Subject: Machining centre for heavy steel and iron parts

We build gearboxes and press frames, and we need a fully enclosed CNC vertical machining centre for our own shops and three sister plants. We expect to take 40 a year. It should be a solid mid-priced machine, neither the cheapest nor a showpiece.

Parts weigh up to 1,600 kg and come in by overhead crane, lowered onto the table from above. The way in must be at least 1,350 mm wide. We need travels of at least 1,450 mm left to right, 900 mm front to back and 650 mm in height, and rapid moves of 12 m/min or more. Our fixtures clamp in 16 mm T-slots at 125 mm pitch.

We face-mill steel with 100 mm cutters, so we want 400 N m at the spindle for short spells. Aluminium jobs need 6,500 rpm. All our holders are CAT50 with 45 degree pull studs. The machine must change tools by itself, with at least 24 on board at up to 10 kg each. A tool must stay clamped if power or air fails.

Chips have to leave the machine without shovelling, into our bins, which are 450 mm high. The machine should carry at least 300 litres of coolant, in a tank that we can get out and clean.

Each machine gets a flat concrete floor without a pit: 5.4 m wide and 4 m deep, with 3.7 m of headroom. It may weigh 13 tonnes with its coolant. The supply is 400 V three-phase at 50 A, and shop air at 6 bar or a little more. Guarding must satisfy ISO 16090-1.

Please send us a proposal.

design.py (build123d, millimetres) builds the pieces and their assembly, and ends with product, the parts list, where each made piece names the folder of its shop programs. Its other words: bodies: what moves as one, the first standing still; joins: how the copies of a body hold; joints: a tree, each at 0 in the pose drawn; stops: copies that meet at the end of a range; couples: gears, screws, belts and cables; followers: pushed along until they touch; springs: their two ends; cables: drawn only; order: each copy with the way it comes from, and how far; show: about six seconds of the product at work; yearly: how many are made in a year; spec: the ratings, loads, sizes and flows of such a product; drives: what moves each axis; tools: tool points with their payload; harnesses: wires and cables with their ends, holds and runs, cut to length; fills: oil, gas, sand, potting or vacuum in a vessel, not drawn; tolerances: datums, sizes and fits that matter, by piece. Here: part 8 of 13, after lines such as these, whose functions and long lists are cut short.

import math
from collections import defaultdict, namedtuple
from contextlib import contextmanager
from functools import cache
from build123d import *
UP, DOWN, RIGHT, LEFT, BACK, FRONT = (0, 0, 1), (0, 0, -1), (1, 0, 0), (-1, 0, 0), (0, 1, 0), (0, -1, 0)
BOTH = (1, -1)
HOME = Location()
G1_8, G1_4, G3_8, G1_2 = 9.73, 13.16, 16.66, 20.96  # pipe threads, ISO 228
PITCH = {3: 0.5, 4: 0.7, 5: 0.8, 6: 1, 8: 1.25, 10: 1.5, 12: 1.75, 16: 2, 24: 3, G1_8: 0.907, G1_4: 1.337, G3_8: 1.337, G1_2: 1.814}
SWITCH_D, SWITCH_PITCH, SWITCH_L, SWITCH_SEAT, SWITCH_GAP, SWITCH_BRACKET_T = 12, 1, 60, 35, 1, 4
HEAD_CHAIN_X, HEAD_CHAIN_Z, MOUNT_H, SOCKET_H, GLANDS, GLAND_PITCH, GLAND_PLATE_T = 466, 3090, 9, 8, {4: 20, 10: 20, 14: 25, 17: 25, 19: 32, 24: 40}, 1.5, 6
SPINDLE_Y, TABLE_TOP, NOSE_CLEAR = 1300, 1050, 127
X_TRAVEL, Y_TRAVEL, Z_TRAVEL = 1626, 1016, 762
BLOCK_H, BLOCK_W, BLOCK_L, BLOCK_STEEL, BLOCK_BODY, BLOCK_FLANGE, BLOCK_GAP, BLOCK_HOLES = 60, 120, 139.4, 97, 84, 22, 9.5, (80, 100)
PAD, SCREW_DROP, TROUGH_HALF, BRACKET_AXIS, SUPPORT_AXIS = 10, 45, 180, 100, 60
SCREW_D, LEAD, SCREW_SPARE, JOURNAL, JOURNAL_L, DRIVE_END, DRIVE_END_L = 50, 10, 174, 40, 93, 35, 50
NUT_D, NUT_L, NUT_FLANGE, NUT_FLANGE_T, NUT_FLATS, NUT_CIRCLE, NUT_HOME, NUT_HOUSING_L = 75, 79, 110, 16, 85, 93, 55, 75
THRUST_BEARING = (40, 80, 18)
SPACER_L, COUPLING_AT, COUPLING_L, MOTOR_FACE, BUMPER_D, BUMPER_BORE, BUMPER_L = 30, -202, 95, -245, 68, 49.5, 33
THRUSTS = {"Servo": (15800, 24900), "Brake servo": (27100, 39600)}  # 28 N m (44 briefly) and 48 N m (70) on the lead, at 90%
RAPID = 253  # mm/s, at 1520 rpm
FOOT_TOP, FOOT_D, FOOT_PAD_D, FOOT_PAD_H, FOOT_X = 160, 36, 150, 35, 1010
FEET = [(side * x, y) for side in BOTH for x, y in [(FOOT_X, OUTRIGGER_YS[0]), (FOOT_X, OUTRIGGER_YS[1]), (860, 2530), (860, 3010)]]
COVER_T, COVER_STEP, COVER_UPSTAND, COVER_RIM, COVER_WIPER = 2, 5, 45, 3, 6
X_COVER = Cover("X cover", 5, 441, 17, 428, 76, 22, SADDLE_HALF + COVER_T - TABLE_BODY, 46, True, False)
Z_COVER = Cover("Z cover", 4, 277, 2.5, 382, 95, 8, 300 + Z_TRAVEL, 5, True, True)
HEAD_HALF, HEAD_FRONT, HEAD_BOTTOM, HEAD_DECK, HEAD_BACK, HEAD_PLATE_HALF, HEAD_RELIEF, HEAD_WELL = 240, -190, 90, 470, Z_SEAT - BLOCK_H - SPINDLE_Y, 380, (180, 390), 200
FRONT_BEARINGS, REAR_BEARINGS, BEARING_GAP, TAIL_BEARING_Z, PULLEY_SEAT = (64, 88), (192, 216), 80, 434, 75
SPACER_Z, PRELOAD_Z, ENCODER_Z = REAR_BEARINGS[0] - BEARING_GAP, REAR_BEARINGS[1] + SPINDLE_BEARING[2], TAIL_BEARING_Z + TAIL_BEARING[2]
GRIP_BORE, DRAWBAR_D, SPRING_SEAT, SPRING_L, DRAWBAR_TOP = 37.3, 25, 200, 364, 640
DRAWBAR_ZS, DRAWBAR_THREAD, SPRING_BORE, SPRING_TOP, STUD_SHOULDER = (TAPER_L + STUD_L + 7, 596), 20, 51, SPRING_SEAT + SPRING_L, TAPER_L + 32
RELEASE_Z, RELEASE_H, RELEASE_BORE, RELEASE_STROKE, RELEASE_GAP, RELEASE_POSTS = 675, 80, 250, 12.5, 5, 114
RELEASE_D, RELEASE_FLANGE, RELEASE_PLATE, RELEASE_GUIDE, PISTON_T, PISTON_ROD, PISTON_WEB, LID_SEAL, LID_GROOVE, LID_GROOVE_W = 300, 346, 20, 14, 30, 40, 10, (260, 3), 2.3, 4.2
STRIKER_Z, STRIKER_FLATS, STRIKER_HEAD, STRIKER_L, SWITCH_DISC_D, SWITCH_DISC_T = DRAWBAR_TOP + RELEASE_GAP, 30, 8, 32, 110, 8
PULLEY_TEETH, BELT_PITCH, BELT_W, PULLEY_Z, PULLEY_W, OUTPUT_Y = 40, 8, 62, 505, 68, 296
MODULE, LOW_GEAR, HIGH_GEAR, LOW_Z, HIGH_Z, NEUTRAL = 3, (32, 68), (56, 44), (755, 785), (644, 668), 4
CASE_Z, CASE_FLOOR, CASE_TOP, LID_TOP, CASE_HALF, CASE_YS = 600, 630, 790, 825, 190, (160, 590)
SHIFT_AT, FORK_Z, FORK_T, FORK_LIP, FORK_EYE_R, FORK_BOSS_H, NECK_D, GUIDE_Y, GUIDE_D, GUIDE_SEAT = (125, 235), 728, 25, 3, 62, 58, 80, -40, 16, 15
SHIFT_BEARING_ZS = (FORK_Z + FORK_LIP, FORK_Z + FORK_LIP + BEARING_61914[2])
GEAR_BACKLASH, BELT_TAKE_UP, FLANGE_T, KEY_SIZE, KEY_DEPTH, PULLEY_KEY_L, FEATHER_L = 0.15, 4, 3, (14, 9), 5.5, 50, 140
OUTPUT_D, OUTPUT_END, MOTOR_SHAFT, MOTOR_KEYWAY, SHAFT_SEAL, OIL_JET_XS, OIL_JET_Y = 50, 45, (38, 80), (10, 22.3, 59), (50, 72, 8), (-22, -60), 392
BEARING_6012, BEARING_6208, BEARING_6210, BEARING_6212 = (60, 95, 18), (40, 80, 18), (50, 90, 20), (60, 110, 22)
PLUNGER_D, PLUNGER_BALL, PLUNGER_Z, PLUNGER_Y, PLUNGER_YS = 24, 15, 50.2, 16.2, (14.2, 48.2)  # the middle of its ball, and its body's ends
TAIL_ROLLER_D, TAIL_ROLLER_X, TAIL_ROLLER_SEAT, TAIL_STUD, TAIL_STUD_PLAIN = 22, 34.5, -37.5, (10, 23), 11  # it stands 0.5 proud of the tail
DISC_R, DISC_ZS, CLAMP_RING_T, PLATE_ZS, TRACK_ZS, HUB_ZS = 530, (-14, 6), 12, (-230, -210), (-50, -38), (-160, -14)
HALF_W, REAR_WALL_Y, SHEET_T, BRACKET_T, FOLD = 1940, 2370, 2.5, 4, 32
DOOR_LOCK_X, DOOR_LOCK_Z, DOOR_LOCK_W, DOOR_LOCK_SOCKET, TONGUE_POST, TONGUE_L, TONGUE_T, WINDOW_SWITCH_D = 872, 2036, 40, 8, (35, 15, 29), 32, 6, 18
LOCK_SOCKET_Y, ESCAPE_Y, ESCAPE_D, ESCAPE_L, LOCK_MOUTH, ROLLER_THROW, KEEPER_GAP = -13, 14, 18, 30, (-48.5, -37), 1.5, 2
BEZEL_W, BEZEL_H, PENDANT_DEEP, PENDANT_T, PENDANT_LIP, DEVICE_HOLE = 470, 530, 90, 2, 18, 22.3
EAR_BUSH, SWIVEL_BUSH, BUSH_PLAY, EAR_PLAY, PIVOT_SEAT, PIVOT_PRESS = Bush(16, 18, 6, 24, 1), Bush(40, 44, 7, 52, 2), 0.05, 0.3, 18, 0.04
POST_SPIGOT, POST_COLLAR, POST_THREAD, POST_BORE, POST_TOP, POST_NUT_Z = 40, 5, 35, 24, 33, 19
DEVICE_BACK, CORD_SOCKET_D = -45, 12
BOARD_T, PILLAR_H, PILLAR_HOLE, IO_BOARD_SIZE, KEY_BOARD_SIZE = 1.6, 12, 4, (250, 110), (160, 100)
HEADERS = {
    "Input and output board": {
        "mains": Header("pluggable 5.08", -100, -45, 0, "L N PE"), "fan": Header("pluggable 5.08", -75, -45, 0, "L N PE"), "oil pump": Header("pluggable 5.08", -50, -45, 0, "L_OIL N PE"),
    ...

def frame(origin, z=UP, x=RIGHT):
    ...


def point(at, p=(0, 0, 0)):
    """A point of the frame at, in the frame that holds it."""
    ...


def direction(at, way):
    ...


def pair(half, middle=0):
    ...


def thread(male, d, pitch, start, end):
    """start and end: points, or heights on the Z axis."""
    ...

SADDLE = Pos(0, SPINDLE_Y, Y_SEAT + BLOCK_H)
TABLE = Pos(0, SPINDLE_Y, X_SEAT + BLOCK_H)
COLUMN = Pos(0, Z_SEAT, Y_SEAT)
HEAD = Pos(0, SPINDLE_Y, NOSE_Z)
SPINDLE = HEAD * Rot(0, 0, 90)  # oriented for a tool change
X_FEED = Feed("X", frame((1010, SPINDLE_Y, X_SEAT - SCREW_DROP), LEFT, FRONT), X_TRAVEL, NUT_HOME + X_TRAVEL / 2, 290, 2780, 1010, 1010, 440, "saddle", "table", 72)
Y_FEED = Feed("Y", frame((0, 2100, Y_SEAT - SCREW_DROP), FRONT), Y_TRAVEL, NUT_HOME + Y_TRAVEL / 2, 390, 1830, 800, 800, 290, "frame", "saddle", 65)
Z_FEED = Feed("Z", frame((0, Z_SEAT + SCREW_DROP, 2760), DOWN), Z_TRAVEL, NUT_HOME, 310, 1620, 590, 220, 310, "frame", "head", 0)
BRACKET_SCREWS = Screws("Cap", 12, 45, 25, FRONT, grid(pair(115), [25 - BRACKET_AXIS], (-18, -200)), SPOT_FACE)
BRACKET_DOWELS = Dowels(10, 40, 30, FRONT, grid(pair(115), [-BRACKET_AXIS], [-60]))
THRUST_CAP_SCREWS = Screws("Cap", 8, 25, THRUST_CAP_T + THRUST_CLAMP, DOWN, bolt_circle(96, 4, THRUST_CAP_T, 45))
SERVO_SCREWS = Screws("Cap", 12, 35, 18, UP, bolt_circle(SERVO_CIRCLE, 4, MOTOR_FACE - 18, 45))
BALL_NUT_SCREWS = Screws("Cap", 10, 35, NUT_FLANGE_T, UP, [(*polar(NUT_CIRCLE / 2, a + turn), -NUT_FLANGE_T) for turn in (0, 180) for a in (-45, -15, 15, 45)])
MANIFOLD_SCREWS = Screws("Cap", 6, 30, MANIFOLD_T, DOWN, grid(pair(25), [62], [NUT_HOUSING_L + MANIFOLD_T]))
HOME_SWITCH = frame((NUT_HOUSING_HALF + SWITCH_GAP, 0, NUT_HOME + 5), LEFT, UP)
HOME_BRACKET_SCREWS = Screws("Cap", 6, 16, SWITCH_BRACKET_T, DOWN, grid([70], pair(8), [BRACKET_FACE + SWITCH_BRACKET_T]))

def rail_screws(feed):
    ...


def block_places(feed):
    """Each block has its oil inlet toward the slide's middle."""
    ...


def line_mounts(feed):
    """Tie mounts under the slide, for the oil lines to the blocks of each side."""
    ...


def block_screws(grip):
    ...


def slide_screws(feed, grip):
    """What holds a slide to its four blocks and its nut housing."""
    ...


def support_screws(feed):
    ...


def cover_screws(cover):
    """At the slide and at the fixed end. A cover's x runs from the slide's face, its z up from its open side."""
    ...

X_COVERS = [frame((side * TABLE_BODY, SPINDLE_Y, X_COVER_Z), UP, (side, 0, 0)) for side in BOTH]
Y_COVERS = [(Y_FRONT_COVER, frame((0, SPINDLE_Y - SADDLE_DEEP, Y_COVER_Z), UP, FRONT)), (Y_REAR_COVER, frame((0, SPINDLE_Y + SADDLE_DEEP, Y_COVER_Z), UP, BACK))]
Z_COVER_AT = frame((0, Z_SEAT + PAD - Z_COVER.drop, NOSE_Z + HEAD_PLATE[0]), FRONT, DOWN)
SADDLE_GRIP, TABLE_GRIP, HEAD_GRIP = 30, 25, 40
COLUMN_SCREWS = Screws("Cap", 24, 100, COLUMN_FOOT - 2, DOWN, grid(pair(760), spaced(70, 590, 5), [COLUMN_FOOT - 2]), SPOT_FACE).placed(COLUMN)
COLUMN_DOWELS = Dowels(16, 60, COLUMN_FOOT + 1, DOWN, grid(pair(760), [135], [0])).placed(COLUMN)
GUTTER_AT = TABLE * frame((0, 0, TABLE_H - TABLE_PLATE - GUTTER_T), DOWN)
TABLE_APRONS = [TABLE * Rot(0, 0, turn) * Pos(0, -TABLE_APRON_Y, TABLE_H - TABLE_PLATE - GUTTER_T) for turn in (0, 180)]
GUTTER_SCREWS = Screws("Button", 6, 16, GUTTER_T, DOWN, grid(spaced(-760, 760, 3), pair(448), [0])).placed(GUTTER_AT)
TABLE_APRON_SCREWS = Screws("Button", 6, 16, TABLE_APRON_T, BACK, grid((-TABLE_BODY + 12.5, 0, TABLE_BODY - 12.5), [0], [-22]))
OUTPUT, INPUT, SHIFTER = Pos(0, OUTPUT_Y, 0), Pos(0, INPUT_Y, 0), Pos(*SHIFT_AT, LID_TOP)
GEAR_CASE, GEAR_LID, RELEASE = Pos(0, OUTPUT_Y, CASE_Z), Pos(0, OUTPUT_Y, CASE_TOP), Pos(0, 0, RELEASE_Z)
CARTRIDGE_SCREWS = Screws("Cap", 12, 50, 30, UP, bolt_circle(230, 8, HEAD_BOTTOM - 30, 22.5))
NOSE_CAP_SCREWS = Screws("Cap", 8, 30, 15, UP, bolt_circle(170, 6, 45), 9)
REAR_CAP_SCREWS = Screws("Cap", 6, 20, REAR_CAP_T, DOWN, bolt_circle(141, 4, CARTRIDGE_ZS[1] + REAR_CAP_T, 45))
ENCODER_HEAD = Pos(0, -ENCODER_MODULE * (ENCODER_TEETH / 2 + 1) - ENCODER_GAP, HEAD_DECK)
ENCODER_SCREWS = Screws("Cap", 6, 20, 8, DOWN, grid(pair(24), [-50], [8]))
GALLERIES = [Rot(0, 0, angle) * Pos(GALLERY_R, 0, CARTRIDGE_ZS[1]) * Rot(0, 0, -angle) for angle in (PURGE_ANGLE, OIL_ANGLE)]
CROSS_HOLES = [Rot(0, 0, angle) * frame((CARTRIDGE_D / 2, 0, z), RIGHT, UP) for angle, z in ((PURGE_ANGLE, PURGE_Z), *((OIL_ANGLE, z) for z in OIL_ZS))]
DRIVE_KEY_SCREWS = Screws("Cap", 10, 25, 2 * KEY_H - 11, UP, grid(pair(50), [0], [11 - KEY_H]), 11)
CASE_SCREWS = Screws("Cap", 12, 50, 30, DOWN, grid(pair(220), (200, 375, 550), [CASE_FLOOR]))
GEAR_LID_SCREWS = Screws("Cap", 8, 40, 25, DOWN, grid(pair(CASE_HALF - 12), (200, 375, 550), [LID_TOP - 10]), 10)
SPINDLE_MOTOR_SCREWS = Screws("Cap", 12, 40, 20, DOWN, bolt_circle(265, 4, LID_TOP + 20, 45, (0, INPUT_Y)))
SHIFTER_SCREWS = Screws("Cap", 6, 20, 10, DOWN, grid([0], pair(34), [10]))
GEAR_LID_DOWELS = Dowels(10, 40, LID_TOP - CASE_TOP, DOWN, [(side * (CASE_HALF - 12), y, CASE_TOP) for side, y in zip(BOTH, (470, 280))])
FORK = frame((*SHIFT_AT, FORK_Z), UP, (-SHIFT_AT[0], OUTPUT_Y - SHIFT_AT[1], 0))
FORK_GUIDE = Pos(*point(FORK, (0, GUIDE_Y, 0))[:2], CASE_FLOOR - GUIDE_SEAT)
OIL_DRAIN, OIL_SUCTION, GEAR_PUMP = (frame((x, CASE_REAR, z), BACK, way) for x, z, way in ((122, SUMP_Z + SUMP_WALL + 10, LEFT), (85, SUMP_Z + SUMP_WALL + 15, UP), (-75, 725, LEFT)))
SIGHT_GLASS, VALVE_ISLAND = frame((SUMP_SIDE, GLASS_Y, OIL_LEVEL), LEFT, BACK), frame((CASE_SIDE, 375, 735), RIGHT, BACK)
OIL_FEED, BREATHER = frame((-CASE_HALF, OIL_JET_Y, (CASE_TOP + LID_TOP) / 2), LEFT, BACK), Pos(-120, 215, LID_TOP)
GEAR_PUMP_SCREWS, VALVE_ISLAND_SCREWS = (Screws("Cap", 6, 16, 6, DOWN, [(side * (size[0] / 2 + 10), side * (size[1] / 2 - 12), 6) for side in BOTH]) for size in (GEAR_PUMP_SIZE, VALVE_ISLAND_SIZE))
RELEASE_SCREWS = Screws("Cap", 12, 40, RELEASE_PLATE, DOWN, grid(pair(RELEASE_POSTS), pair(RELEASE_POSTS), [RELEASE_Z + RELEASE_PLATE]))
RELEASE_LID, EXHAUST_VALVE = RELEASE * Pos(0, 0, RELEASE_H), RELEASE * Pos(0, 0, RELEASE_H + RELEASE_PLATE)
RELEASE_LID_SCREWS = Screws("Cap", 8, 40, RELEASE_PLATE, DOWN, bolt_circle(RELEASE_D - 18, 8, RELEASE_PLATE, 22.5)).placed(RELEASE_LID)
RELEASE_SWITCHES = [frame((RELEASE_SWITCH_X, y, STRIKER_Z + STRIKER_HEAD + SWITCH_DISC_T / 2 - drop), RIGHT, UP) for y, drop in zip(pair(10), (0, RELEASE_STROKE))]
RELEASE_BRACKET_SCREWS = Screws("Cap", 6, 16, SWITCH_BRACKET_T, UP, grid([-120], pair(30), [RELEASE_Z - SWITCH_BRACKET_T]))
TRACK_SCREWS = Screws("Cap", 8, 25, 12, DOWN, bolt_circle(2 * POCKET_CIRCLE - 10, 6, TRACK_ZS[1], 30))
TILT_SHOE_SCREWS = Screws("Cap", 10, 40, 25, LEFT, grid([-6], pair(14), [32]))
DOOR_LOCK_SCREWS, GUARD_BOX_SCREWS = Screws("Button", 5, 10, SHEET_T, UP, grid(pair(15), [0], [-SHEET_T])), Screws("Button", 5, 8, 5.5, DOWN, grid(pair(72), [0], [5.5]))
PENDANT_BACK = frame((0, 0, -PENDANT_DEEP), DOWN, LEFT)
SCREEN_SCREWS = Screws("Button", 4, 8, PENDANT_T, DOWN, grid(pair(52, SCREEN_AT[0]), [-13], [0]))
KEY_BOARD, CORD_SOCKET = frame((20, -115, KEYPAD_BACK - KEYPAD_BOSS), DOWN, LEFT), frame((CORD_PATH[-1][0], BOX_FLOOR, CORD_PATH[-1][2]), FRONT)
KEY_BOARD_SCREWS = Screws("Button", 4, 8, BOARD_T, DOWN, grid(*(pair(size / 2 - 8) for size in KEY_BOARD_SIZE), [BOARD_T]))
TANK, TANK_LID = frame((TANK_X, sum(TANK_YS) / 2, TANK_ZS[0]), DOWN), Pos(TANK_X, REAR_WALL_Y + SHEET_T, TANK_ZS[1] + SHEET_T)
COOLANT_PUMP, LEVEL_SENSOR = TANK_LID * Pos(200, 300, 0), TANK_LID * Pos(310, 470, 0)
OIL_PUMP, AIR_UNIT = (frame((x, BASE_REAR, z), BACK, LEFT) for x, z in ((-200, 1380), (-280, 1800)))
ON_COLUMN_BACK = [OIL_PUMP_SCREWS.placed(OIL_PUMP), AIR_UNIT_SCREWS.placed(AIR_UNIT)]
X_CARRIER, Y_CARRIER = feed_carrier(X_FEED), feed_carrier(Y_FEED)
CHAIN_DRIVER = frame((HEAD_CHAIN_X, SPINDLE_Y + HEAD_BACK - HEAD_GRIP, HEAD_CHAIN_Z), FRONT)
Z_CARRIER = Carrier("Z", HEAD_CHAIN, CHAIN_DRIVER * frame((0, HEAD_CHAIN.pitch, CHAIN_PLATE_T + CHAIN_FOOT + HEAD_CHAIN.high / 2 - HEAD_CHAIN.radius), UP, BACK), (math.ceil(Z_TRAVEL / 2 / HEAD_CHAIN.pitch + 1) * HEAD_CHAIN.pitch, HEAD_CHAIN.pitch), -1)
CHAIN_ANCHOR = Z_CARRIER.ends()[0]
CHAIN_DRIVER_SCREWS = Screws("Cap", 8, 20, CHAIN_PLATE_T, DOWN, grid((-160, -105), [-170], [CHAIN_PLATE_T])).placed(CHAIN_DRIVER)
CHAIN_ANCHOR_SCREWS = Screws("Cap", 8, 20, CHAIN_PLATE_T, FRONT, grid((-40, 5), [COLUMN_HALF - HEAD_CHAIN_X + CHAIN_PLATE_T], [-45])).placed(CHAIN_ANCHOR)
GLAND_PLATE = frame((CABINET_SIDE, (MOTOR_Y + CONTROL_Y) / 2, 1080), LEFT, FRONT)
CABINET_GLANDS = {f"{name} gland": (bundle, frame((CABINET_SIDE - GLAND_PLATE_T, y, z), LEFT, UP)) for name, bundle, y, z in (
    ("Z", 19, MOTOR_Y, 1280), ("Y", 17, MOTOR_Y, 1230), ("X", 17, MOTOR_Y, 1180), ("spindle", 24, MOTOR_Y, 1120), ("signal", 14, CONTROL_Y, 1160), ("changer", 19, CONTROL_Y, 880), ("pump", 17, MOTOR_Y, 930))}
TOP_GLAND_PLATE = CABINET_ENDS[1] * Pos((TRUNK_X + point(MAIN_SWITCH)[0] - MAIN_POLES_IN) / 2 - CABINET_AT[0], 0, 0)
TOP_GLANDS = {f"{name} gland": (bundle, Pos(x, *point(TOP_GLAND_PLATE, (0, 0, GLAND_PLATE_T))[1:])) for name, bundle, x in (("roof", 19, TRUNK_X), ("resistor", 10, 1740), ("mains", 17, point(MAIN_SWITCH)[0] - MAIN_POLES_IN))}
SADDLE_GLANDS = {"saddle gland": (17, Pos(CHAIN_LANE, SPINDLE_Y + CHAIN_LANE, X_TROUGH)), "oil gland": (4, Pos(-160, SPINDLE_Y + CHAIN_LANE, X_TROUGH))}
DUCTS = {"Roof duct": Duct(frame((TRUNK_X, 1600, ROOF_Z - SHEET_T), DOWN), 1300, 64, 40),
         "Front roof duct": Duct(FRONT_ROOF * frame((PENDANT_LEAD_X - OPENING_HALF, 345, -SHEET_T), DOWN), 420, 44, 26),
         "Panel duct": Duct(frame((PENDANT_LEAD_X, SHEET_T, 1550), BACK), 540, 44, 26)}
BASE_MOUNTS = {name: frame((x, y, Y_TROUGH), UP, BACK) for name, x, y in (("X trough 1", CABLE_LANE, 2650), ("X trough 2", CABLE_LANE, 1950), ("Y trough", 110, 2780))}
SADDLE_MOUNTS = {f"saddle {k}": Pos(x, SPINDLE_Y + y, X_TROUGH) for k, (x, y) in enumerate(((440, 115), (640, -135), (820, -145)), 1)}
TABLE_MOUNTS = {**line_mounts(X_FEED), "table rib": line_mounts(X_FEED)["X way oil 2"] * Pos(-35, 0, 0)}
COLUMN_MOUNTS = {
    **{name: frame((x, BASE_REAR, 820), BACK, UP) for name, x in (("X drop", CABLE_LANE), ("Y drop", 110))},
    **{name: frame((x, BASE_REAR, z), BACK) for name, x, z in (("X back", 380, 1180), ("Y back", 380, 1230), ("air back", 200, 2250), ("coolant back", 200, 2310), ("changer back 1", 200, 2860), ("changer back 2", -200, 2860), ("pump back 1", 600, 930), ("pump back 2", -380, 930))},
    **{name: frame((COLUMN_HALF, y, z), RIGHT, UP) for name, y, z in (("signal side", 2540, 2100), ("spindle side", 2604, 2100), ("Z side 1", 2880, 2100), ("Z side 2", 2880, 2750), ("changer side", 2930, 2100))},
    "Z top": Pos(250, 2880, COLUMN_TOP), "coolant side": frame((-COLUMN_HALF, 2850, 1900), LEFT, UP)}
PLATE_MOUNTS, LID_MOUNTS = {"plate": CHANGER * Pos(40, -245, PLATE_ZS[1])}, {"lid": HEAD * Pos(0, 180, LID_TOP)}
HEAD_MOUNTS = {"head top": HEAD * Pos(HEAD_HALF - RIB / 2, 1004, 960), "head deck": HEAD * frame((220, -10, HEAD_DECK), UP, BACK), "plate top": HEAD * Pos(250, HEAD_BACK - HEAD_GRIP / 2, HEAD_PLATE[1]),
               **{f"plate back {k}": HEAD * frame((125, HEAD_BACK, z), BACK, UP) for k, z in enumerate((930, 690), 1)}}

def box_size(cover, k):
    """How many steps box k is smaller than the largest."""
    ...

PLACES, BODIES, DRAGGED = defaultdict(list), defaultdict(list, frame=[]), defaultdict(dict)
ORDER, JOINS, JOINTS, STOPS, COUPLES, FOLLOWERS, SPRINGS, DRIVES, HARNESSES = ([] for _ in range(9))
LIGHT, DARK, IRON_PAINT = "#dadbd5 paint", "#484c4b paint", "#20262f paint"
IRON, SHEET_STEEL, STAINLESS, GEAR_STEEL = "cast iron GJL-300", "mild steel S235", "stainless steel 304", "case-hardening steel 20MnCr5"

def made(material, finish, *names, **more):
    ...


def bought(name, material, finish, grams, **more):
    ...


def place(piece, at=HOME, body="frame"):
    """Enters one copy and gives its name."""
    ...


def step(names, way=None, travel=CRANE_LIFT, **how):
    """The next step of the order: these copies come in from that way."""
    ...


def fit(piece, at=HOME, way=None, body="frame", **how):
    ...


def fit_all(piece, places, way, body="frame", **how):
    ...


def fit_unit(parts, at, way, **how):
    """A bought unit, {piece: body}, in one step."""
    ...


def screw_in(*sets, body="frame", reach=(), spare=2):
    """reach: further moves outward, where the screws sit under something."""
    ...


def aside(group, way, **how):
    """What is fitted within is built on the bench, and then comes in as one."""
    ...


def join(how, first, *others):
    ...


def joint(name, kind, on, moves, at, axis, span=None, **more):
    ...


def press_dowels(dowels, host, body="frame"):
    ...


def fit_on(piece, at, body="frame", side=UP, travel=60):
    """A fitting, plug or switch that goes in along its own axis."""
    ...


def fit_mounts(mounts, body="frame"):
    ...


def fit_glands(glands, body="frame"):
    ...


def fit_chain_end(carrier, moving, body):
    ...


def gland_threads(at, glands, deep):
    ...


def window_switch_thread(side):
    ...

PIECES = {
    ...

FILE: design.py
    "Pulley key": bought("parallel key 14 x 9 x 50", "steel C45", "steel", 46),
    "Feather key": bought("parallel key 14 x 9 x 140", "steel C45", "steel", 135),
    "Spindle belt": bought("timing belt round-tooth 8 mm, carbon cords, 62 wide, endless, 912 long, 114 teeth", "rubber PU", "black rubber", 270, flexible=True),
    "Shift cylinder": bought("air cylinder 32 bore x 58 with spring-set rod lock 600 N, front flange, two reed switches", "aluminium", "aluminium", 800),
    "Shift rod": bought("air cylinder 32 bore x 58 with spring-set rod lock 600 N, front flange, two reed switches", "steel C45", "chrome", 220, threads=[thread(True, 10, 1.25, FORK_Z - LID_TOP, FORK_Z + FORK_T - LID_TOP)]),
    "Spindle motor case": bought("induction spindle motor 22.4 kW, 400 V, 1500 to 6000 rpm, IEC 132 B5 flange, blower, encoder", "steel and aluminium", "black paint", 131500),
    "Spindle motor shaft": bought("induction spindle motor 22.4 kW, 400 V, 1500 to 6000 rpm, IEC 132 B5 flange, blower, encoder", "steel C45", "steel", 4500),
    "Coolant nozzle": bought("steerable coolant nozzle with gear motor, 24 V 10 W", "aluminium", "aluminium", 900),
    "Release button": bought("sealed piezo push button for a 22 hole, PNP, 24 V, IP68, with lead", STAINLESS, "stainless steel", 45, threads=[thread(True, 22, 1.5, -14, 0)]),
    "Face mill": bought("CAT50 holder with pull stud and face mill 100", "steel", "steel", 5200),
    "End mill": bought("CAT50 holder with pull stud and end mill 25", "steel", "steel", 5600),
    "Shell mill": bought("CAT50 arbor with pull stud and shell mill 50", "steel", "steel", 5100),
    "Boring head": bought("CAT50 holder with pull stud, boring head 54 and bar 10", "steel", "blackened steel", 5150),
    "Spot drill": bought("CAT50 collet chuck ER25 with pull stud and spot drill 8", "steel", "blackened steel", 3700),
    "Twist drill": bought("CAT50 collet chuck ER32 with pull stud and twist drill 8", "steel", "blackened steel", 3750),
    **made(IRON, DARK, "Changer bracket"),
    **made(SHEET_STEEL, DARK, "Changer plate", threads=[thread(False, 12, 1.75, (x, y, PLATE_ZS[0]), (x, y, PLATE_ZS[1])) for x, y, _ in TRACK_SCREWS.spots]),
    **made(SHEET_STEEL, DARK, "Carousel shroud"),
    **made(SHEET_STEEL, "zinc steel", "Pocket track", "Pocket stop", "Changer shim"),
    **made("steel C45", "blackened steel", "Carousel axle", threads=[thread(True, 60, 2, HUB_ZS[1] + 1, HUB_ZS[1] + 20)]),
    **made("steel C45", "blackened steel", "Carousel hub", "Tilt shoe", "Changer arm"),
    **made("free-cutting steel 11SMnPb30", "zinc steel", "Track post", threads=[thread(True, 12, 1.75, -18, -3)]),
    **made("aluminium 6061-T6", "aluminium", "Carousel disc", "Clamp ring"),
    **made("PA6-GF30", "black plastic", "Pocket"),
    "Pocket pin": {"bought": "ISO2338 12x60"},
    "Ball plunger": bought("sprung ball plunger M24 x 34, ball 15, heavy spring 130 to 240 N", "steel", "blackened steel", 85, threads=[thread(True, PLUNGER_D, PITCH[PLUNGER_D], *(y - PLUNGER_Y for y in PLUNGER_YS))]),
    "Tail roller": bought("stud cam follower KR22, 22 x 12, cylindrical, sealed, stud M10 x 1", "bearing steel", "ground steel", 45, threads=[thread(True, TAIL_STUD[0], 1, TAIL_STUD_PLAIN, TAIL_STUD[1])]),
    "Jack screw": {"bought": "ISO4026 M12x60"},
    "Locking assembly": bought("keyless locking assembly 45 x 75, 1700 N m", "steel C45", "steel", 480),
    "Lock nut M60": bought("precision lock nut M60 x 2, 80 x 16", "steel", "blackened steel", 250, threads=[thread(False, 60, 2, 0, 16)]),
    "Index motor case": bought("worm gear motor with brake, 0.37 kW, 400 V, 60 rpm, 50 N m", "aluminium", "black paint", 11500),
    "Index motor shaft": bought("worm gear motor with brake, 0.37 kW, 400 V, 60 rpm, 50 N m", "steel C45", "steel", 630),
    "Tilt cylinder": bought("guided air cylinder 50 bore x 88, cushioned, with spring-set rod lock 1400 N, 24 V detented valve and two reed switches", "aluminium", "aluminium", 3300),
    "Tilt slide": bought("guided air cylinder 50 bore x 88, cushioned, with spring-set rod lock 1400 N, 24 V detented valve and two reed switches", "steel C45", "chrome", 2300, threads=[thread(False, 10, 1.5, (-31, y, z), (-47, y, z)) for _, y, z in TILT_SHOE_SCREWS.spots]),
    **{piece: bought("tool changer cam box, 50 taper, 160 stroke, with brake motor 0.75 kW 400 V", material, finish, grams) for piece, material, finish, grams in (
        ("Cam box", "cast iron", DARK, 92000), ("Cam box quill", "steel C45", "chrome", 5000), ("Cam box shaft", "steel C45", "steel", 9000))},
    **made(SHEET_STEEL, LIGHT, *(f"{hand} {name}" for name in ("inner apron", "outer apron", "front panel", "front roof", "lower wall", "rear wall", "roof") for hand in ("Right", "Left"))),
    **{name: entry for hand, side in (("Right", 1), ("Left", -1)) for name, entry in made(SHEET_STEEL, LIGHT, f"{hand} side wall", threads=[window_switch_thread(side)]).items()},
    **made(SHEET_STEEL, DARK, *(f"{hand} {name}" for name in ("front skirt", "side skirt", "door") for hand in ("Right", "Left"))),
    **made(SHEET_STEEL, IRON_PAINT, "Right chip pan", "Left chip pan", "Pan rib", "Right drip ledge", "Left drip ledge", "Outrigger arm", "Right chip trough", "Left chip trough", "Trough end"),
    **made(SHEET_STEEL, LIGHT, "Centre apron", "Centre header", "Right header", "Left header", "Rear infill", "Door keeper", "Tool tray", "Work shelf"),
    **made("PVC", "light grey plastic", "Tray seat"),
    **made(SHEET_STEEL, DARK, "Chute flange", "Chip chute", "Pane frame", "Pane retainer", "Window rail", "Window stile", "Latch plate", "Lamp post"),
    **made(SHEET_STEEL, DARK, "Lower track", "Upper track"),
    **made("structural steel S355", "steel", "Auger coil", "Auger hub"),
    **made(STAINLESS, "stainless steel", "Door sill", "Door handle"),
    **made("PC", "clear", "Door pane", "Skylight", "Window pane"),
    "Auger motor case": bought("gear motor 0.25 kW, 400 V, 20 rpm, 90 N m, sealed output", "aluminium and steel", "black paint", 8500),
    "Auger motor shaft": bought("gear motor 0.25 kW, 400 V, 20 rpm, 90 N m, sealed output", "steel C45", "steel", 520),
    "Door roller": bought("grooved track roller 50, sealed bearing, axle 1.5 eccentric and tapped M8", "steel", "zinc steel", 260, threads=[thread(False, 8, 1.25, (ROLLER_THROW, 0, 0), (ROLLER_THROW, 0, 25))]),
    "Door buffer": bought("rubber stop 30 x 40, stud M8 x 10", "rubber NBR and steel", "black rubber", 48, threads=[thread(True, 8, 1.25, -10, 0)]),
    "Pan plug": bought("sealing blanking plug for a 90 hole", "rubber NBR", "black rubber", 70),
    "Gate wiper": bought("self-adhesive wall wiper, 3 thick, cut to the way cover's section", "rubber NBR", "black rubber", 270),
    "Hinge pin half": bought("weld-on barrel hinge 16 x 100", SHEET_STEEL, DARK, 110),
    "Hinge socket half": bought("weld-on barrel hinge 16 x 100", SHEET_STEEL, DARK, 58),
    "Window hinge pin half": bought("weld-on barrel hinge 16 x 100, axis 20 out", SHEET_STEEL, DARK, 140),
    "Window hinge socket half": bought("weld-on barrel hinge 16 x 100, axis 20 out", SHEET_STEEL, DARK, 58),
    "Window seal": bought("self-adhesive closed-cell NBR foam D seal 12 x 9, 4.3 m", "foam", "black rubber", 70),
    "Latch housing": bought("quarter-turn latch for a square key, sealed, hole 22.5", "zinc", "chrome", 45, threads=[thread(True, 22, 1.5, -18, 0)]),
    "Latch nut": bought("quarter-turn latch for a square key, sealed, hole 22.5", "steel", "zinc steel", 9, threads=[thread(False, 22, 1.5, 0, 5)]),
    "Latch barrel": bought("quarter-turn latch for a square key, sealed, hole 22.5", "zinc", "chrome", 36),
    "Latch tongue": bought("quarter-turn latch for a square key, sealed, hole 22.5", "steel", "zinc steel", 28),
    "Window latch tongue": bought("quarter-turn latch for a square key, sealed, hole 22.5", "steel", "zinc steel", 28),
    "Floodlight": bought("LED floodlight 230 V 50 W, 185 x 100", "aluminium", "#c9c8bd paint", 1100, threads=[thread(False, 10, 1.5, (0, -5, 0), (0, 5, 0))]),
    "Floodlight box": bought("LED floodlight 230 V 50 W, 185 x 100", "aluminium", "black paint", 150),
    "Work light": bought("sealed LED work light 70 x 650, 24 V 24 W", "PC", "white plastic", 1700),
    **made(SHEET_STEEL, LIGHT, *DUCTS),
    **made(SHEET_STEEL, DARK, "Lock tongue"),
    "Door lock": bought("tongue guard lock, spring-locked, power to release, with escape release and key release, two safety channels, 2000 N, 24 V 9 W, IP67", "PA6-GF30", "black plastic", 620, threads=DOOR_LOCK_SCREWS.threads()),
    "Window switch": bought("two-channel inductive safety switch M18 x 1 with nut, 8 mm, 24 V, IP67", "brass", "chrome", 70, threads=[thread(True, WINDOW_SWITCH_D, SWITCH_PITCH, 0, -SHEET_T)]),
    "Guard box": bought("series junction box for four safety switches, M12, 24 V, IP67", "PA6-GF30", "#e6c619 plastic", 240),
    **made(SHEET_STEEL, LIGHT, "Pendant case", "Pendant lip", "Storage flap", "Pendant arm", "Swivel plate", "Pendant spine", "Panel stiffener"),
    **made("structural steel S355", LIGHT, "Swivel post", threads=[thread(True, POST_THREAD, 1.5, POST_NUT_Z + 2.5, POST_TOP)]),
    **made(SHEET_STEEL, LIGHT, "Storage box", threads=[thread(False, CORD_SOCKET_D, 1, *(point(PENDANT_BACK.inverse() * CORD_SOCKET, (0, 0, z)) for z in (0, -PENDANT_T)))]),
    **made(SHEET_STEEL, DARK, "Pendant bracket", "Jog cradle"),
    **made(STAINLESS, "stainless steel", "Pendant bezel"),
    **made("steel C45", "zinc steel", "Pivot pin"),
    **{piece: bought("flanged plain bush {} x {} x {}, flange {} x {}, PTFE lined".format(*bush), "steel", "bronze", grams) for piece, bush, grams in (("Ear bush", EAR_BUSH, 4), ("Swivel bush", SWIVEL_BUSH, 23))},
    "Lock nut M35": bought("precision lock nut M35 x 1.5, 52 x 12, radial screws", "steel", "blackened steel", 100, threads=[thread(False, POST_THREAD, 1.5, 0, 12)]),
    "Keypad": bought("sealed machine keypad, 132 keys, self-adhesive, 5 V", "PC", "#8b8c80 plastic", 450, threads=KEY_BOARD_SCREWS.placed(KEY_BOARD).threads()),
    **made("FR4", "green plastic", *HEADERS),
    "Cord socket": bought("panel socket M12 x 1, 12 poles, with leads", "brass", "chrome", 14, threads=[thread(True, CORD_SOCKET_D, 1, 0, -6)]),
    "USB socket": bought("snap-in USB A panel socket for a 22 hole, 5 V, with lead", "PA6", "black plastic", 15),
    "Screen housing": bought("15 inch LCD monitor module with network link, keyboard and USB ports, 24 V 20 W", "aluminium", "black plastic", 1500, threads=SCREEN_SCREWS.threads()),
    "Screen glass": bought("15 inch LCD monitor module with network link, keyboard and USB ports, 24 V 20 W", "glass", "#8fe89a plastic", 250),
    "Device nut": bought("fixing ring M22 x 1.5", "PA6", "black plastic", 2, threads=[thread(False, 22, 1.5, 0, 6)]),
    **{piece: bought(name, "PA6", finish, grams, threads=[thread(True, 22, 1.5, -14, 0)]) for piece, name, finish, grams in (
        ("Button body", "flush push button for a 22 hole, 1 NO 1 NC, 24 V", "chrome", 28), ("Stop body", "emergency stop for a 22 hole, twist release, 2 NC, yellow disc", "#e6c619 plastic", 42),
        ("Handwheel body", "handwheel encoder, 100 clicks, 5 V", "aluminium", 70), ("Beacon base", "LED beacon 50, red and green, 24 V 3 W", "black plastic", 80))},
    "Green button": bought("flush push button for a 22 hole, 1 NO 1 NC, 24 V", "PA6", "#17694a plastic", 4),
    "Red button": bought("flush push button for a 22 hole, 1 NO 1 NC, 24 V", "PA6", "#c0281e plastic", 4),
    "Stop head": bought("emergency stop for a 22 hole, twist release, 2 NC, yellow disc", "PA6", "#c0281e plastic", 18),
    "Handwheel dial": bought("handwheel encoder, 100 clicks, 5 V", "aluminium", "aluminium", 170),
    "Beacon lens": bought("LED beacon 50, red and green, 24 V 3 W", "PC", "#5ff0a0 plastic", 60),
    "Flap hinge pin half": bought("weld-on barrel hinge 8 x 40, stop at 90 degrees", SHEET_STEEL, LIGHT, 7),
    "Flap hinge socket half": bought("weld-on barrel hinge 8 x 40, stop at 90 degrees", SHEET_STEEL, LIGHT, 5),
    "Flap magnet": bought("magnet catch 40 x 12 x 20, self-adhesive, 30 N", "ferrite", "black plastic", 35),
    "Flap grip": bought("snap-in recessed grip, cut-out 22 x 44", "ABS", "black plastic", 6),
    **{piece: bought("remote jog handle with encoder, 5 V, and three-position enabling switch, 24 V", *rest) for piece, *rest in (("Jog handle", "ABS", "#2c302e plastic", 575), ("Jog knob", "aluminium", "chrome", 25))},
    **made(SHEET_STEEL, DARK, "Cabinet bearer", "Cabinet tie", "Coolant tank", "Tank front", "Tank end", "Tank baffle"),
    **made(SHEET_STEEL, DARK, "Tank lid", threads=[thread(False, G1_2, PITCH[G1_2], *(point(TANK_LID.inverse() * LEVEL_SENSOR, (0, 0, z)) for z in (0, -SHEET_T)))]),
    **made(STAINLESS, "stainless steel", "Chip basket"),
    **made(SHEET_STEEL, LIGHT, "Cabinet shell", "Cabinet floor", "Cabinet top", "Cabinet door"),
    **made("galvanised steel DX51D", "zinc steel", "Mounting plate"),
    "Spindle drive": bought("vector spindle drive 22.4 kW, 400 V, 48 A, with DC link, brake chopper, blower output, two-channel safe torque off and safely limited speed", "aluminium and plastics", "dark grey plastic", 13000),
    "Servo drive": bought("servo amplifier 7.5 kW, 26 A, for a 565 V DC link, with two-channel safe torque off and safely limited speed", "aluminium and plastics", "dark grey plastic", 5500),
    "Controller": bought("CNC controller with inputs and outputs, 24 V 60 W", "steel", "zinc steel", 4200),
    "Transformer": bought("three-phase tapped autotransformer 28 kVA, 354 to 488 V, 230 V winding", "steel and copper", "grey paint", 75000),
    **made(SHEET_STEEL, LIGHT, "Gland plate", threads=gland_threads(GLAND_PLATE, CABINET_GLANDS, GLAND_PLATE_T)),
    **made(SHEET_STEEL, LIGHT, "Top gland plate", threads=gland_threads(TOP_GLAND_PLATE, TOP_GLANDS, GLAND_PLATE_T)),
    "DIN rail": bought("top hat rail 35 x 7.5, 780 long", "steel", "zinc steel", 275),
    "Motor starter": bought("fail-safe reversing motor starter with overload trip, 400 V 2.4 A, 24 V inputs, for a 35 rail", "PA6", "dark grey plastic", 260),
    "Contactor": bought("three-pole contactor 65 A, 400 V, coil 24 V 8 W, mirror contact, twin clamps, for a 35 rail", "PA6", "dark grey plastic", 1050),
    "Earth block": bought("earth terminal block, five clamps to 16 mm2, bonded to its 35 rail", "PA6", "#7fae2e plastic", 190),
    "Motor breaker": bought("three-pole circuit breaker C 10 A, 400 V, for a 35 rail", "PA6", "light grey plastic", 360),
    "Control breaker": bought("two-pole circuit breaker C 6 A, 230 V, for a 35 rail", "PA6", "light grey plastic", 240),
    "Safety relay": bought("configurable safety relay: three two-channel inputs, monitored reset, seven pulse-tested outputs with delay, 24 V 4 W, for a 35 rail", "PA6", "#e6c619 plastic", 420),
    "Power supply": bought("power supply 230 V to 24 V 10 A, for a 35 rail", "aluminium", "aluminium", 900),
    "Wiring duct": bought("slotted wiring duct 40 x 60 with cover, 725 long", "PVC", "grey plastic", 340),
    "Board pillar": bought("snap-lock board pillar 12 high, stud M4", "PA6", "white plastic", 1, threads=[thread(True, 4, PITCH[4], -PILLAR_H, -PILLAR_H - 4)]),
    **{piece: bought("three-pole main switch and circuit breaker 50 A, 400 V, flush, with earth terminal and lockable knob", "PA6", finish, grams)
       for piece, finish, grams in (("Main switch", "#e6c619 plastic", 950), ("Main switch knob", "#c0281e plastic", 50))},
    "Braking resistor": bought("caged braking resistor 20 ohm, 1500 W, with thermal cut-out", "galvanised steel DX51D", "zinc steel", 4200),
    "Filter fan": bought("cabinet filter fan 230 V 40 W, 230 m3/h, IP54, cut-out 223", "ABS", "light grey plastic", 1900),
    "Outlet filter": bought("cabinet outlet filter IP54, cut-out 223", "ABS", "light grey plastic", 600),
    "Cabinet gasket": bought("self-adhesive closed-cell EPDM foam gasket 15 x 6, 5 m", "foam", "black rubber", 65),
    **{piece: bought("steel wheel 110, greased plain bore, on a weld-on stub axle 20, 250 kg", SHEET_STEEL, "zinc steel", grams) for piece, grams in (("Tank axle", 210), ("Tank wheel", 1030))},
    "Coolant pump": bought("immersed coolant pump 40 L/min at 2 bar, 400 V 750 W, outlet G3/4", "cast iron", "black paint", 16000),
    "Level sensor": bought("float level sensor G1/2, 190 long, 24 V, 4 to 20 mA, M12 plug", STAINLESS, "stainless steel", 220, threads=[thread(True, G1_2, PITCH[G1_2], 0, -12)]),
    "Oil pump": bought("way oil pump with 3 L tank and four outlets, 20 bar, 230 V 25 W", "PC", "#c9b77a plastic", 3200),
    "Air unit": bought("air service unit G1/2: lockable dump valve, filter, regulator, gauge, lubricator, soft start, pressure switch 24 V set to 5.5 bar", "aluminium", "aluminium", 2500),
}


def build_feed(feed, casting, servo, span, axis):
    """Rails, blocks and the screw unit of one axis, with its joints and drive."""
    n, at, end = feed.name, feed.at, feed.travel + SCREW_SPARE
    name, rotor = f"{n.lower()} axis", f"{n.lower()} screw"
    out, motor_end, far_end = (direction(at, way) for way in (BACK, DOWN, UP))
    guide, screw_set = f"heavy profile rail and carriage ball 45, flanged, {feed.rail_length} long", f"heavy ball screw and nut 50 x 10, ground, thread {end}, 69 kN"
    PIECES.update({
        f"{n} rail": bought(guide, "bearing steel", "ground steel", round(10.4 * feed.rail_length)),
        f"{n} block": bought(guide, "bearing steel", "ground steel", 2790, threads=[thread(False, 12, PITCH[12], p, (*p[:2], BLOCK_H - BLOCK_FLANGE)) for p in block_screws(0).spots]),
        f"{n} ball screw": bought(screw_set, "bearing steel", "bright steel", round(14.1 * end + 1500), threads=[thread(True, SCREW_D, LEAD, 0, end), thread(True, JOURNAL, 1.5, -JOURNAL_L, 30 - JOURNAL_L)]),
        f"{n} ball nut": bought(screw_set, "bearing steel", "grey steel", 2055, threads=[thread(False, SCREW_D, LEAD, -NUT_FLANGE_T, NUT_L)])})
    fit_all(f"{n} rail", [at * frame((x, SCREW_DROP, feed.rail_middle), BACK, UP) for x in pair(feed.gauge)], out, feed.bed)
    screw_in(rail_screws(feed), body=feed.bed)
    for first in (1, 0):
        fit_all(f"{n} block", block_places(feed)[first::2], motor_end, feed.slide, travel=feed.rail_length)
    press_dowels(BRACKET_DOWELS.placed(at), casting, feed.bed)
    with aside(f"{n} screw unit", out):
        fit("Motor bracket", at, body=feed.bed)
        fit_on("Home bracket", at, feed.bed)
        screw_in(HOME_BRACKET_SCREWS.placed(at), body=feed.bed)
        fit_on("Proximity switch", at * HOME_SWITCH, feed.bed, DOWN)
        _, inner_rings = fit_unit({"Thrust bearing outer": feed.bed, "Thrust bearing inner": rotor}, at * Pos(0, 0, -2 * THRUST_BEARING[2]), far_end, travel=150)
        fit("Thrust cap", at, far_end, feed.bed)
        screw_in(THRUST_CAP_SCREWS.placed(at), body=feed.bed)
        with aside(f"{n} screw", far_end):
            screw, nut = step([place(f"{n} ball screw", at, rotor), place(f"{n} ball nut", at * Pos(0, 0, feed.nut), feed.slide)])
            fit("Nut housing", at * Pos(0, 0, feed.nut), far_end, feed.slide, travel=end)
            fit("Oil manifold", at * Pos(0, 0, feed.nut), out, feed.slide, travel=100)
            screw_in(*(s.placed(at * Pos(0, 0, feed.nut)) for s in (BALL_NUT_SCREWS, MANIFOLD_SCREWS)), body=feed.slide)
            bumpers = [fit("Bumper", at * Pos(0, 0, 4), motor_end, rotor)]
        fit("Thrust spacer", at * Pos(0, 0, -36 - SPACER_L), motor_end, rotor, travel=112)
        fit("Lock nut M40", at * Pos(0, 0, -50 - SPACER_L), motor_end, rotor, travel=82)
        coupling = fit("Coupling", at * Pos(0, 0, COUPLING_AT), motor_end, rotor)
        case, shaft = fit_unit({f"{servo} case": feed.bed, f"{servo} shaft": rotor}, at * Pos(0, 0, MOTOR_FACE), motor_end)
        screw_in(SERVO_SCREWS.placed(at), body=feed.bed)
        bumpers.append(fit("Bumper", at * Pos(0, 0, end - 5 - BUMPER_L), far_end, rotor))
        _, bearing = fit_unit({"Screw support": feed.bed, "Support bearing": rotor}, at * Pos(0, 0, end), far_end)
    screw_in(BRACKET_SCREWS.placed(at), support_screws(feed), body=feed.bed)
    join("clamp", coupling, screw, shaft)
    join("press", screw, bearing, *bumpers, inner_rings)
    joint(name, "slide", feed.bed, feed.slide, point(block_places(feed)[0]), axis, span)
    joint(rotor, "hinge", feed.bed, rotor, point(at), axis)
    COUPLES.append({"follows": rotor, "drive": name, "ratio": -360 / LEAD, "between": [screw, nut], "unit": True})
    rated, peak = THRUSTS[servo]
    DRIVES.append({"joint": name, "by": [case, shaft], "rated": rated, "peak": peak, "speed": RAPID, "brake": servo != "Servo"})


def build_cover(cover, at, feed, label, axis, span):
    """A telescopic cover: the first box goes with the slide and the last stays; the others slide on their wipers, dragged by their neighbours."""
    gaps, slide, hangs = cover.boxes - 1, f"{feed.name.lower()} axis", axis == UP
    pitch, names = cover.length - COVER_RIM - COVER_WIPER if hangs else (cover.span - cover.length) / gaps, []
    bodies = [feed.slide, *(f"box {k + 1} of {label}" for k in range(1, gaps)), feed.bed]
    for k, body in enumerate(bodies):
        girth = 2 * (cover.half + cover.side - 2 * box_size(cover, k) * COVER_STEP)
        PIECES[f"{cover.name} box {k + 1}"] = bought(f"telescopic way cover {2 * cover.half} x {cover.side}, {cover.boxes} boxes, travel {feed.travel}", "stainless steel", "steel", round(girth * (cover.length + 15) * COVER_T * 0.0079))
        names.append(place(f"{cover.name} box {k + 1}", at * Pos(min(k * pitch, cover.span - cover.length), 0, 0), body))
    step(names, direction(at, UP if cover.foot else RIGHT), 500 if cover.foot else cover.span + 100)
    near, far = cover_screws(cover)
    screw_in(far.placed(at), body=feed.bed)
    for k in range(1, gaps) if hangs else range(gaps - 1, 0, -1):
        if hangs:  # each box hangs on the wiper of the one above until the one below lifts it
            lift = pitch - cover.lap
            joint(bodies[k], "slide", bodies[k - 1], bodies[k], point(at, (k * pitch, 0, cover.side)), axis, (0, lift), holds_by="load", after={slide: span[0] + (gaps - 1) * lift})
            STOPS.append({"joint": bodies[k], "at": 0, "between": [names[k], names[k - 1]]})
            DRAGGED[slide][bodies[k]] = lift / span[0]
        else:
            joint(bodies[k], "slide", bodies[k + 1], bodies[k], point(at, ((k + 1) * pitch, 0, cover.side)), axis, [v / gaps for v in span], holds_by=[names[k + 1], names[k]])
            DRAGGED[slide][bodies[k]] = 1 / gaps
    return [s.placed(at) for s in near]


# Base, Y axis, saddle, X axis, table
X_RANGE, Y_RANGE, Z_RANGE = pair(X_TRAVEL / 2), pair(Y_TRAVEL / 2), (-Z_TRAVEL, 0)
fit("Base")
levellers = fit_all("Levelling screw", [Pos(x, y, FOOT_PAD_H - 10) for x, y in FEET], UP)
fit_all("Levelling nut", [Pos(x, y, FOOT_TOP) for x, y in FEET], UP)
for leveller, foot_pad in zip(levellers, fit_all("Levelling pad", [Pos(x, y, 0) for x, y in FEET], DOWN)):
    join("rests", foot_pad, leveller)
build_feed(Y_FEED, "Base-1", "Servo", Y_RANGE, BACK)
fit_mounts(BASE_MOUNTS)
fit_chain_end(Y_CARRIER, False, "frame")
fit("Y chain", Y_CARRIER.at, UP)
with aside("saddle", UP):
    fit("Saddle", SADDLE, body="saddle")
    fit_mounts({**line_mounts(Y_FEED), **SADDLE_MOUNTS}, "saddle")
    fit_glands(SADDLE_GLANDS, "saddle")
    fit_chain_end(Y_CARRIER, True, "saddle")
screw_in(*slide_screws(Y_FEED, SADDLE_GRIP)[:4], body="saddle")
screw_in(slide_screws(Y_FEED, SADDLE_GRIP)[4], body="saddle", reach=[(0, 350, 0), (0, 0, 600)])
for way_cover, cover_at in Y_COVERS:
    screw_in(*build_cover(way_cover, cover_at, Y_FEED, way_cover.name.lower(), BACK, Y_RANGE), body="saddle")
build_feed(X_FEED, "Saddle-1", "Servo", X_RANGE, RIGHT)
fit_chain_end(X_CARRIER, False, "saddle")
fit("X chain", X_CARRIER.at, UP, "saddle")
with aside("table", UP):
    fit("Table", TABLE, body="table")
    fit("Table gutter", GUTTER_AT, DOWN, "table")
    screw_in(GUTTER_SCREWS, body="table")
    fit_mounts(TABLE_MOUNTS, "table")
    fit_chain_end(X_CARRIER, True, "table")
for block_set in slide_screws(X_FEED, TABLE_GRIP)[:4]:
    outer_row, inner_row = ([p for p in block_set.spots if (abs(p[1] - SPINDLE_Y) > X_FEED.gauge) == outside] for outside in (True, False))
    toward_end, toward_middle = math.copysign(1, inner_row[0][0]), math.copysign(1, SPINDLE_Y - inner_row[0][1])
    screw_in(block_set._replace(spots=outer_row), body="table")
    screw_in(block_set._replace(spots=inner_row), body="table", reach=[(0, (90 if toward_end > 0 else 135) * toward_middle, 0), (0, 0, -65), (700 * toward_end, 0, 0), (0, 0, 400)])
screw_in(slide_screws(X_FEED, TABLE_GRIP)[4], body="table", reach=[(-400, 0, 0), (0, 0, 30), (-800, 0, 0), (0, 0, 400)])
for cover_at, label in zip(X_COVERS, ("x right cover", "x left cover")):
    screw_in(*build_cover(X_COVER, cover_at, X_FEED, label, RIGHT, X_RANGE), body="table")
for apron_at in TABLE_APRONS:
    fit("Table apron", apron_at, direction(apron_at, FRONT), "table")
    screw_in(TABLE_APRON_SCREWS.placed(apron_at), body="table")

# Column and Z axis
press_dowels(COLUMN_DOWELS, "Base-1")
fit("Column", COLUMN, UP)
screw_in(COLUMN_SCREWS)
fit_mounts(COLUMN_MOUNTS)
fit("Oil pump", OIL_PUMP, BACK)
fit("Air unit", AIR_UNIT, BACK)
screw_in(*ON_COLUMN_BACK)

build_feed(Z_FEED, "Column-1", "Brake servo", Z_RANGE, UP)
ear_screws = build_cover(Z_COVER, Z_COVER_AT, Z_FEED, "z cover", UP, Z_RANGE)

# Head
with aside("head", FRONT):
    fit("Head", HEAD, body="head")
    fit_mounts({**line_mounts(Z_FEED), **HEAD_MOUNTS}, "head")
screw_in(*slide_screws(Z_FEED, HEAD_GRIP)[:4], body="head")
nut_set = slide_screws(Z_FEED, HEAD_GRIP)[4]
for hand in BOTH:
    screw_in(nut_set._replace(spots=[p for p in nut_set.spots if p[0] * hand > 0]), body="head", reach=[(65 * hand, 0, 0), (0, 0, 800)])
screw_in(*ear_screws, body="head")
fit("Chain anchor", CHAIN_ANCHOR, RIGHT)
screw_in(CHAIN_ANCHOR_SCREWS)
fit_on("Chain driver", CHAIN_DRIVER, "head")
screw_in(CHAIN_DRIVER_SCREWS, body="head")
fit_chain_end(Z_CARRIER, False, "frame")
fit_chain_end(Z_CARRIER, True, "head")
fit("Z chain", Z_CARRIER.at, UP)


def up_head(z, at=HOME):
    return HEAD * at * Pos(0, 0, z)


def fit_bearing(name, at, way, still, turning, shaft=None, **how):
    outer, inner = fit_unit({f"{name} outer": still, f"{name} inner": turning}, at, way, **how)
    if shaft:
        join("press", shaft, inner)
    return outer, inner


with aside("spindle cartridge", DOWN, travel=680):
    fit("Spindle shaft", SPINDLE, body="spindle")
    with aside("drawbar", DOWN):
        fit("Drawbar", HEAD, body="drawbar")
        fit("Gripper", HEAD, DOWN, "drawbar", travel=60)
    fit("Disc spring stack", up_head(SPRING_SEAT), UP, "spindle")
    fit("Drawbar nut", up_head(SPRING_TOP), UP, "drawbar")
    fit_all("Drive key", [SPINDLE, SPINDLE * Rot(0, 0, 180)], DOWN, "spindle")
    screw_in(DRIVE_KEY_SCREWS.placed(SPINDLE), body="spindle")
    fit("Nose cap", HEAD, UP, "head")
    fit_bearing("Spindle bearing", up_head(FRONT_BEARINGS[0]), UP, "head", "spindle", "Spindle shaft-1")
    fit("Inner spacer", up_head(SPACER_Z), UP, "spindle")
    fit("Outer spacer", up_head(SPACER_Z), UP, "head")
    fit_bearing("Spindle bearing", up_head(REAR_BEARINGS[0]), UP, "head", "spindle", "Spindle shaft-1")
    fit("Lock nut M90", up_head(PRELOAD_Z), UP, "spindle")
    fit("Spindle housing", HEAD, UP, "head")
    screw_in(NOSE_CAP_SCREWS.placed(HEAD), body="head")
    for hole_at in CROSS_HOLES:
        fit_on("Gallery plug", HEAD * hole_at * Pos(0, 0, -1), "head")
    fit_bearing("Tail bearing", up_head(TAIL_BEARING_Z), UP, "head", "spindle", "Spindle shaft-1")
    fit("Rear cap", HEAD, UP, "head")
    screw_in(REAR_CAP_SCREWS.placed(HEAD), body="head")
    fit("Encoder wheel", SPINDLE, UP, "spindle")
    for angle in (0, 180):
        fit_on("Pulley key", SPINDLE * Rot(0, 0, angle) * Pos(PULLEY_SEAT / 2 - KEY_DEPTH, 0, PULLEY_Z + 2), "spindle", RIGHT)
    fit("Spindle pulley", SPINDLE * Pos(0, 0, PULLEY_Z), UP, "spindle")
    fit("Lock nut M75", up_head(PULLEY_Z + PULLEY_W), UP, "spindle")
screw_in(CARTRIDGE_SCREWS.placed(HEAD), body="head", spare=100)
purge_elbow, mist_elbow = (fit_on("Elbow", HEAD * at, "head") for at in GALLERIES)
fit("Encoder head", HEAD * ENCODER_HEAD, FRONT, "head")
screw_in(ENCODER_SCREWS.placed(HEAD * ENCODER_HEAD), body="head")

with aside("gearbox", UP):
    fit("Gear case", HEAD * GEAR_CASE, body="head")
    press_dowels(GEAR_LID_DOWELS.placed(HEAD), "Gear case-1", "head")
    join("press", "Gear case-1", fit("Fork guide", HEAD * FORK_GUIDE, UP, "head"))
    fit_bearing("Bearing 6210", up_head(CASE_FLOOR - BEARING_6210[2], OUTPUT), UP, "head", "output shaft", "Output shaft-1")
    fit_bearing("Bearing 6208", up_head(CASE_FLOOR - BEARING_6208[2], INPUT), UP, "head", "spindle motor", "Input cluster-1")
    with aside("gear set", UP):
        fit("Output shaft", HEAD * OUTPUT, body="output shaft")
        for angle in (0, 180):
            join("press", "Output shaft-1", fit_on("Feather key", HEAD * OUTPUT * Rot(0, 0, angle) * Pos(OUTPUT_D / 2 - KEY_DEPTH, 0, HIGH_Z[0] - 3), "output shaft", RIGHT))
        with aside("sliding gears", UP):
            fit("Sliding cluster", HEAD * OUTPUT, body="sliding cluster")
            with aside("shift fork", DOWN):
                fit("Shift fork", HEAD * FORK, body="shift rod")
                fork_bearing = fit_bearing("Bearing 61914", up_head(SHIFT_BEARING_ZS[0], OUTPUT), UP, "shift rod", "sliding cluster", "Sliding cluster-1")
                join("snap", "Shift fork-1", fit("Fork ring", up_head(SHIFT_BEARING_ZS[1], OUTPUT), UP, "shift rod"))
            join("press", "Sliding cluster-1", fit("Sliding pinion", HEAD * OUTPUT, DOWN, "sliding cluster"))
        fit("Input cluster", HEAD * INPUT, BACK, "spindle motor")
    fit_bearing("Bearing 6208", up_head(CASE_TOP, OUTPUT), UP, "head", "output shaft", "Output shaft-1")
    fit_bearing("Bearing 6012", up_head(CASE_TOP, INPUT), UP, "head", "spindle motor", "Input cluster-1")
    fit("Gear case lid", HEAD * GEAR_LID, UP, "head")
    screw_in(GEAR_LID_SCREWS.placed(HEAD), body="head")
    fit_mounts(LID_MOUNTS, "head")
    shifter = fit_unit({"Shift cylinder": "head", "Shift rod": "shift rod"}, HEAD * SHIFTER, UP)
    screw_in(SHIFTER_SCREWS.placed(HEAD * SHIFTER), body="head")
    spindle_motor = fit_unit({"Spindle motor case": "head", "Spindle motor shaft": "spindle motor"}, up_head(LID_TOP, INPUT), UP)
    screw_in(SPINDLE_MOTOR_SCREWS.placed(HEAD), body="head")
    for fitting, fitting_at in (("Drain plug", OIL_DRAIN), ("Sight glass", SIGHT_GLASS), ("Breather", BREATHER), ("Gear oil pump", GEAR_PUMP)):
        fit_on(fitting, HEAD * fitting_at, "head")
    screw_in(GEAR_PUMP_SCREWS.placed(HEAD * GEAR_PUMP), body="head")
    suction_elbow, feed_elbow = (fit_on("Elbow", HEAD * at, "head") for at in (OIL_SUCTION, OIL_FEED))
    join("press", "Gear case-1", fit("Shaft seal", up_head(CASE_Z, OUTPUT), DOWN, "head"))
    fit("Pulley flange", up_head(PULLEY_Z + PULLEY_W, OUTPUT), DOWN, "output shaft")
    fit_on("Pulley key", HEAD * OUTPUT * Pos(OUTPUT_END / 2 - KEY_DEPTH, 0, PULLEY_Z + 3), "output shaft", RIGHT)
    fit("Drive pulley", up_head(PULLEY_Z, OUTPUT), DOWN, "output shaft")
    fit("Pulley flange", up_head(PULLEY_Z - FLANGE_T, OUTPUT), DOWN, "output shaft")
    fit("Lock nut M40", up_head(PULLEY_Z - FLANGE_T - 14, OUTPUT), DOWN, "output shaft")
fit("Spindle belt", up_head(PULLEY_Z + (PULLEY_W - BELT_W) / 2), body="head", in_place="wound")
screw_in(CASE_SCREWS.placed(HEAD), body="head")
valves = fit_on("Valve island", HEAD * VALVE_ISLAND, "head")
screw_in(VALVE_ISLAND_SCREWS.placed(HEAD * VALVE_ISLAND), body="head")

fit_all("Release post", [HEAD * Pos(x, y, HEAD_DECK) for x, y, _ in RELEASE_SCREWS.spots], UP, "head")
with aside("release cylinder", UP):
    join("press", fit("Release cylinder", HEAD * RELEASE, body="head"), fit("Rod bush", up_head(RELEASE_Z + 1), DOWN, "head"))
    fit("Return spring", up_head(RELEASE_Z + RELEASE_GUIDE), UP, "head")
    with aside("release piston", UP):
        fit("Release piston", HEAD * RELEASE, body="release piston")
        join("press", "Release piston-1", fit("Piston seal", up_head(RELEASE_Z + RELEASE_H - PISTON_T / 2), UP, "release piston"))  # stretched onto its groove's floor
    fit("Switch disc", up_head(STRIKER_Z + STRIKER_HEAD), DOWN, "release piston")
    fit("Striker bolt", up_head(STRIKER_Z), DOWN, "release piston")
    with aside("release lid", UP):
        fit("Release lid", HEAD * RELEASE_LID, body="head")
        fit("Lid seal", up_head(LID_GROOVE / 2, RELEASE_LID), DOWN, "head")
    screw_in(RELEASE_LID_SCREWS.placed(HEAD), body="head")
    fit_on("Exhaust valve", HEAD * EXHAUST_VALVE, "head")
    fit("Release bracket", HEAD, DOWN, "head")
    screw_in(RELEASE_BRACKET_SCREWS.placed(HEAD), body="head")
    for switch_at in RELEASE_SWITCHES:
        fit_on("Proximity switch", HEAD * switch_at, "head", DOWN)
screw_in(RELEASE_SCREWS.placed(HEAD), body="head")
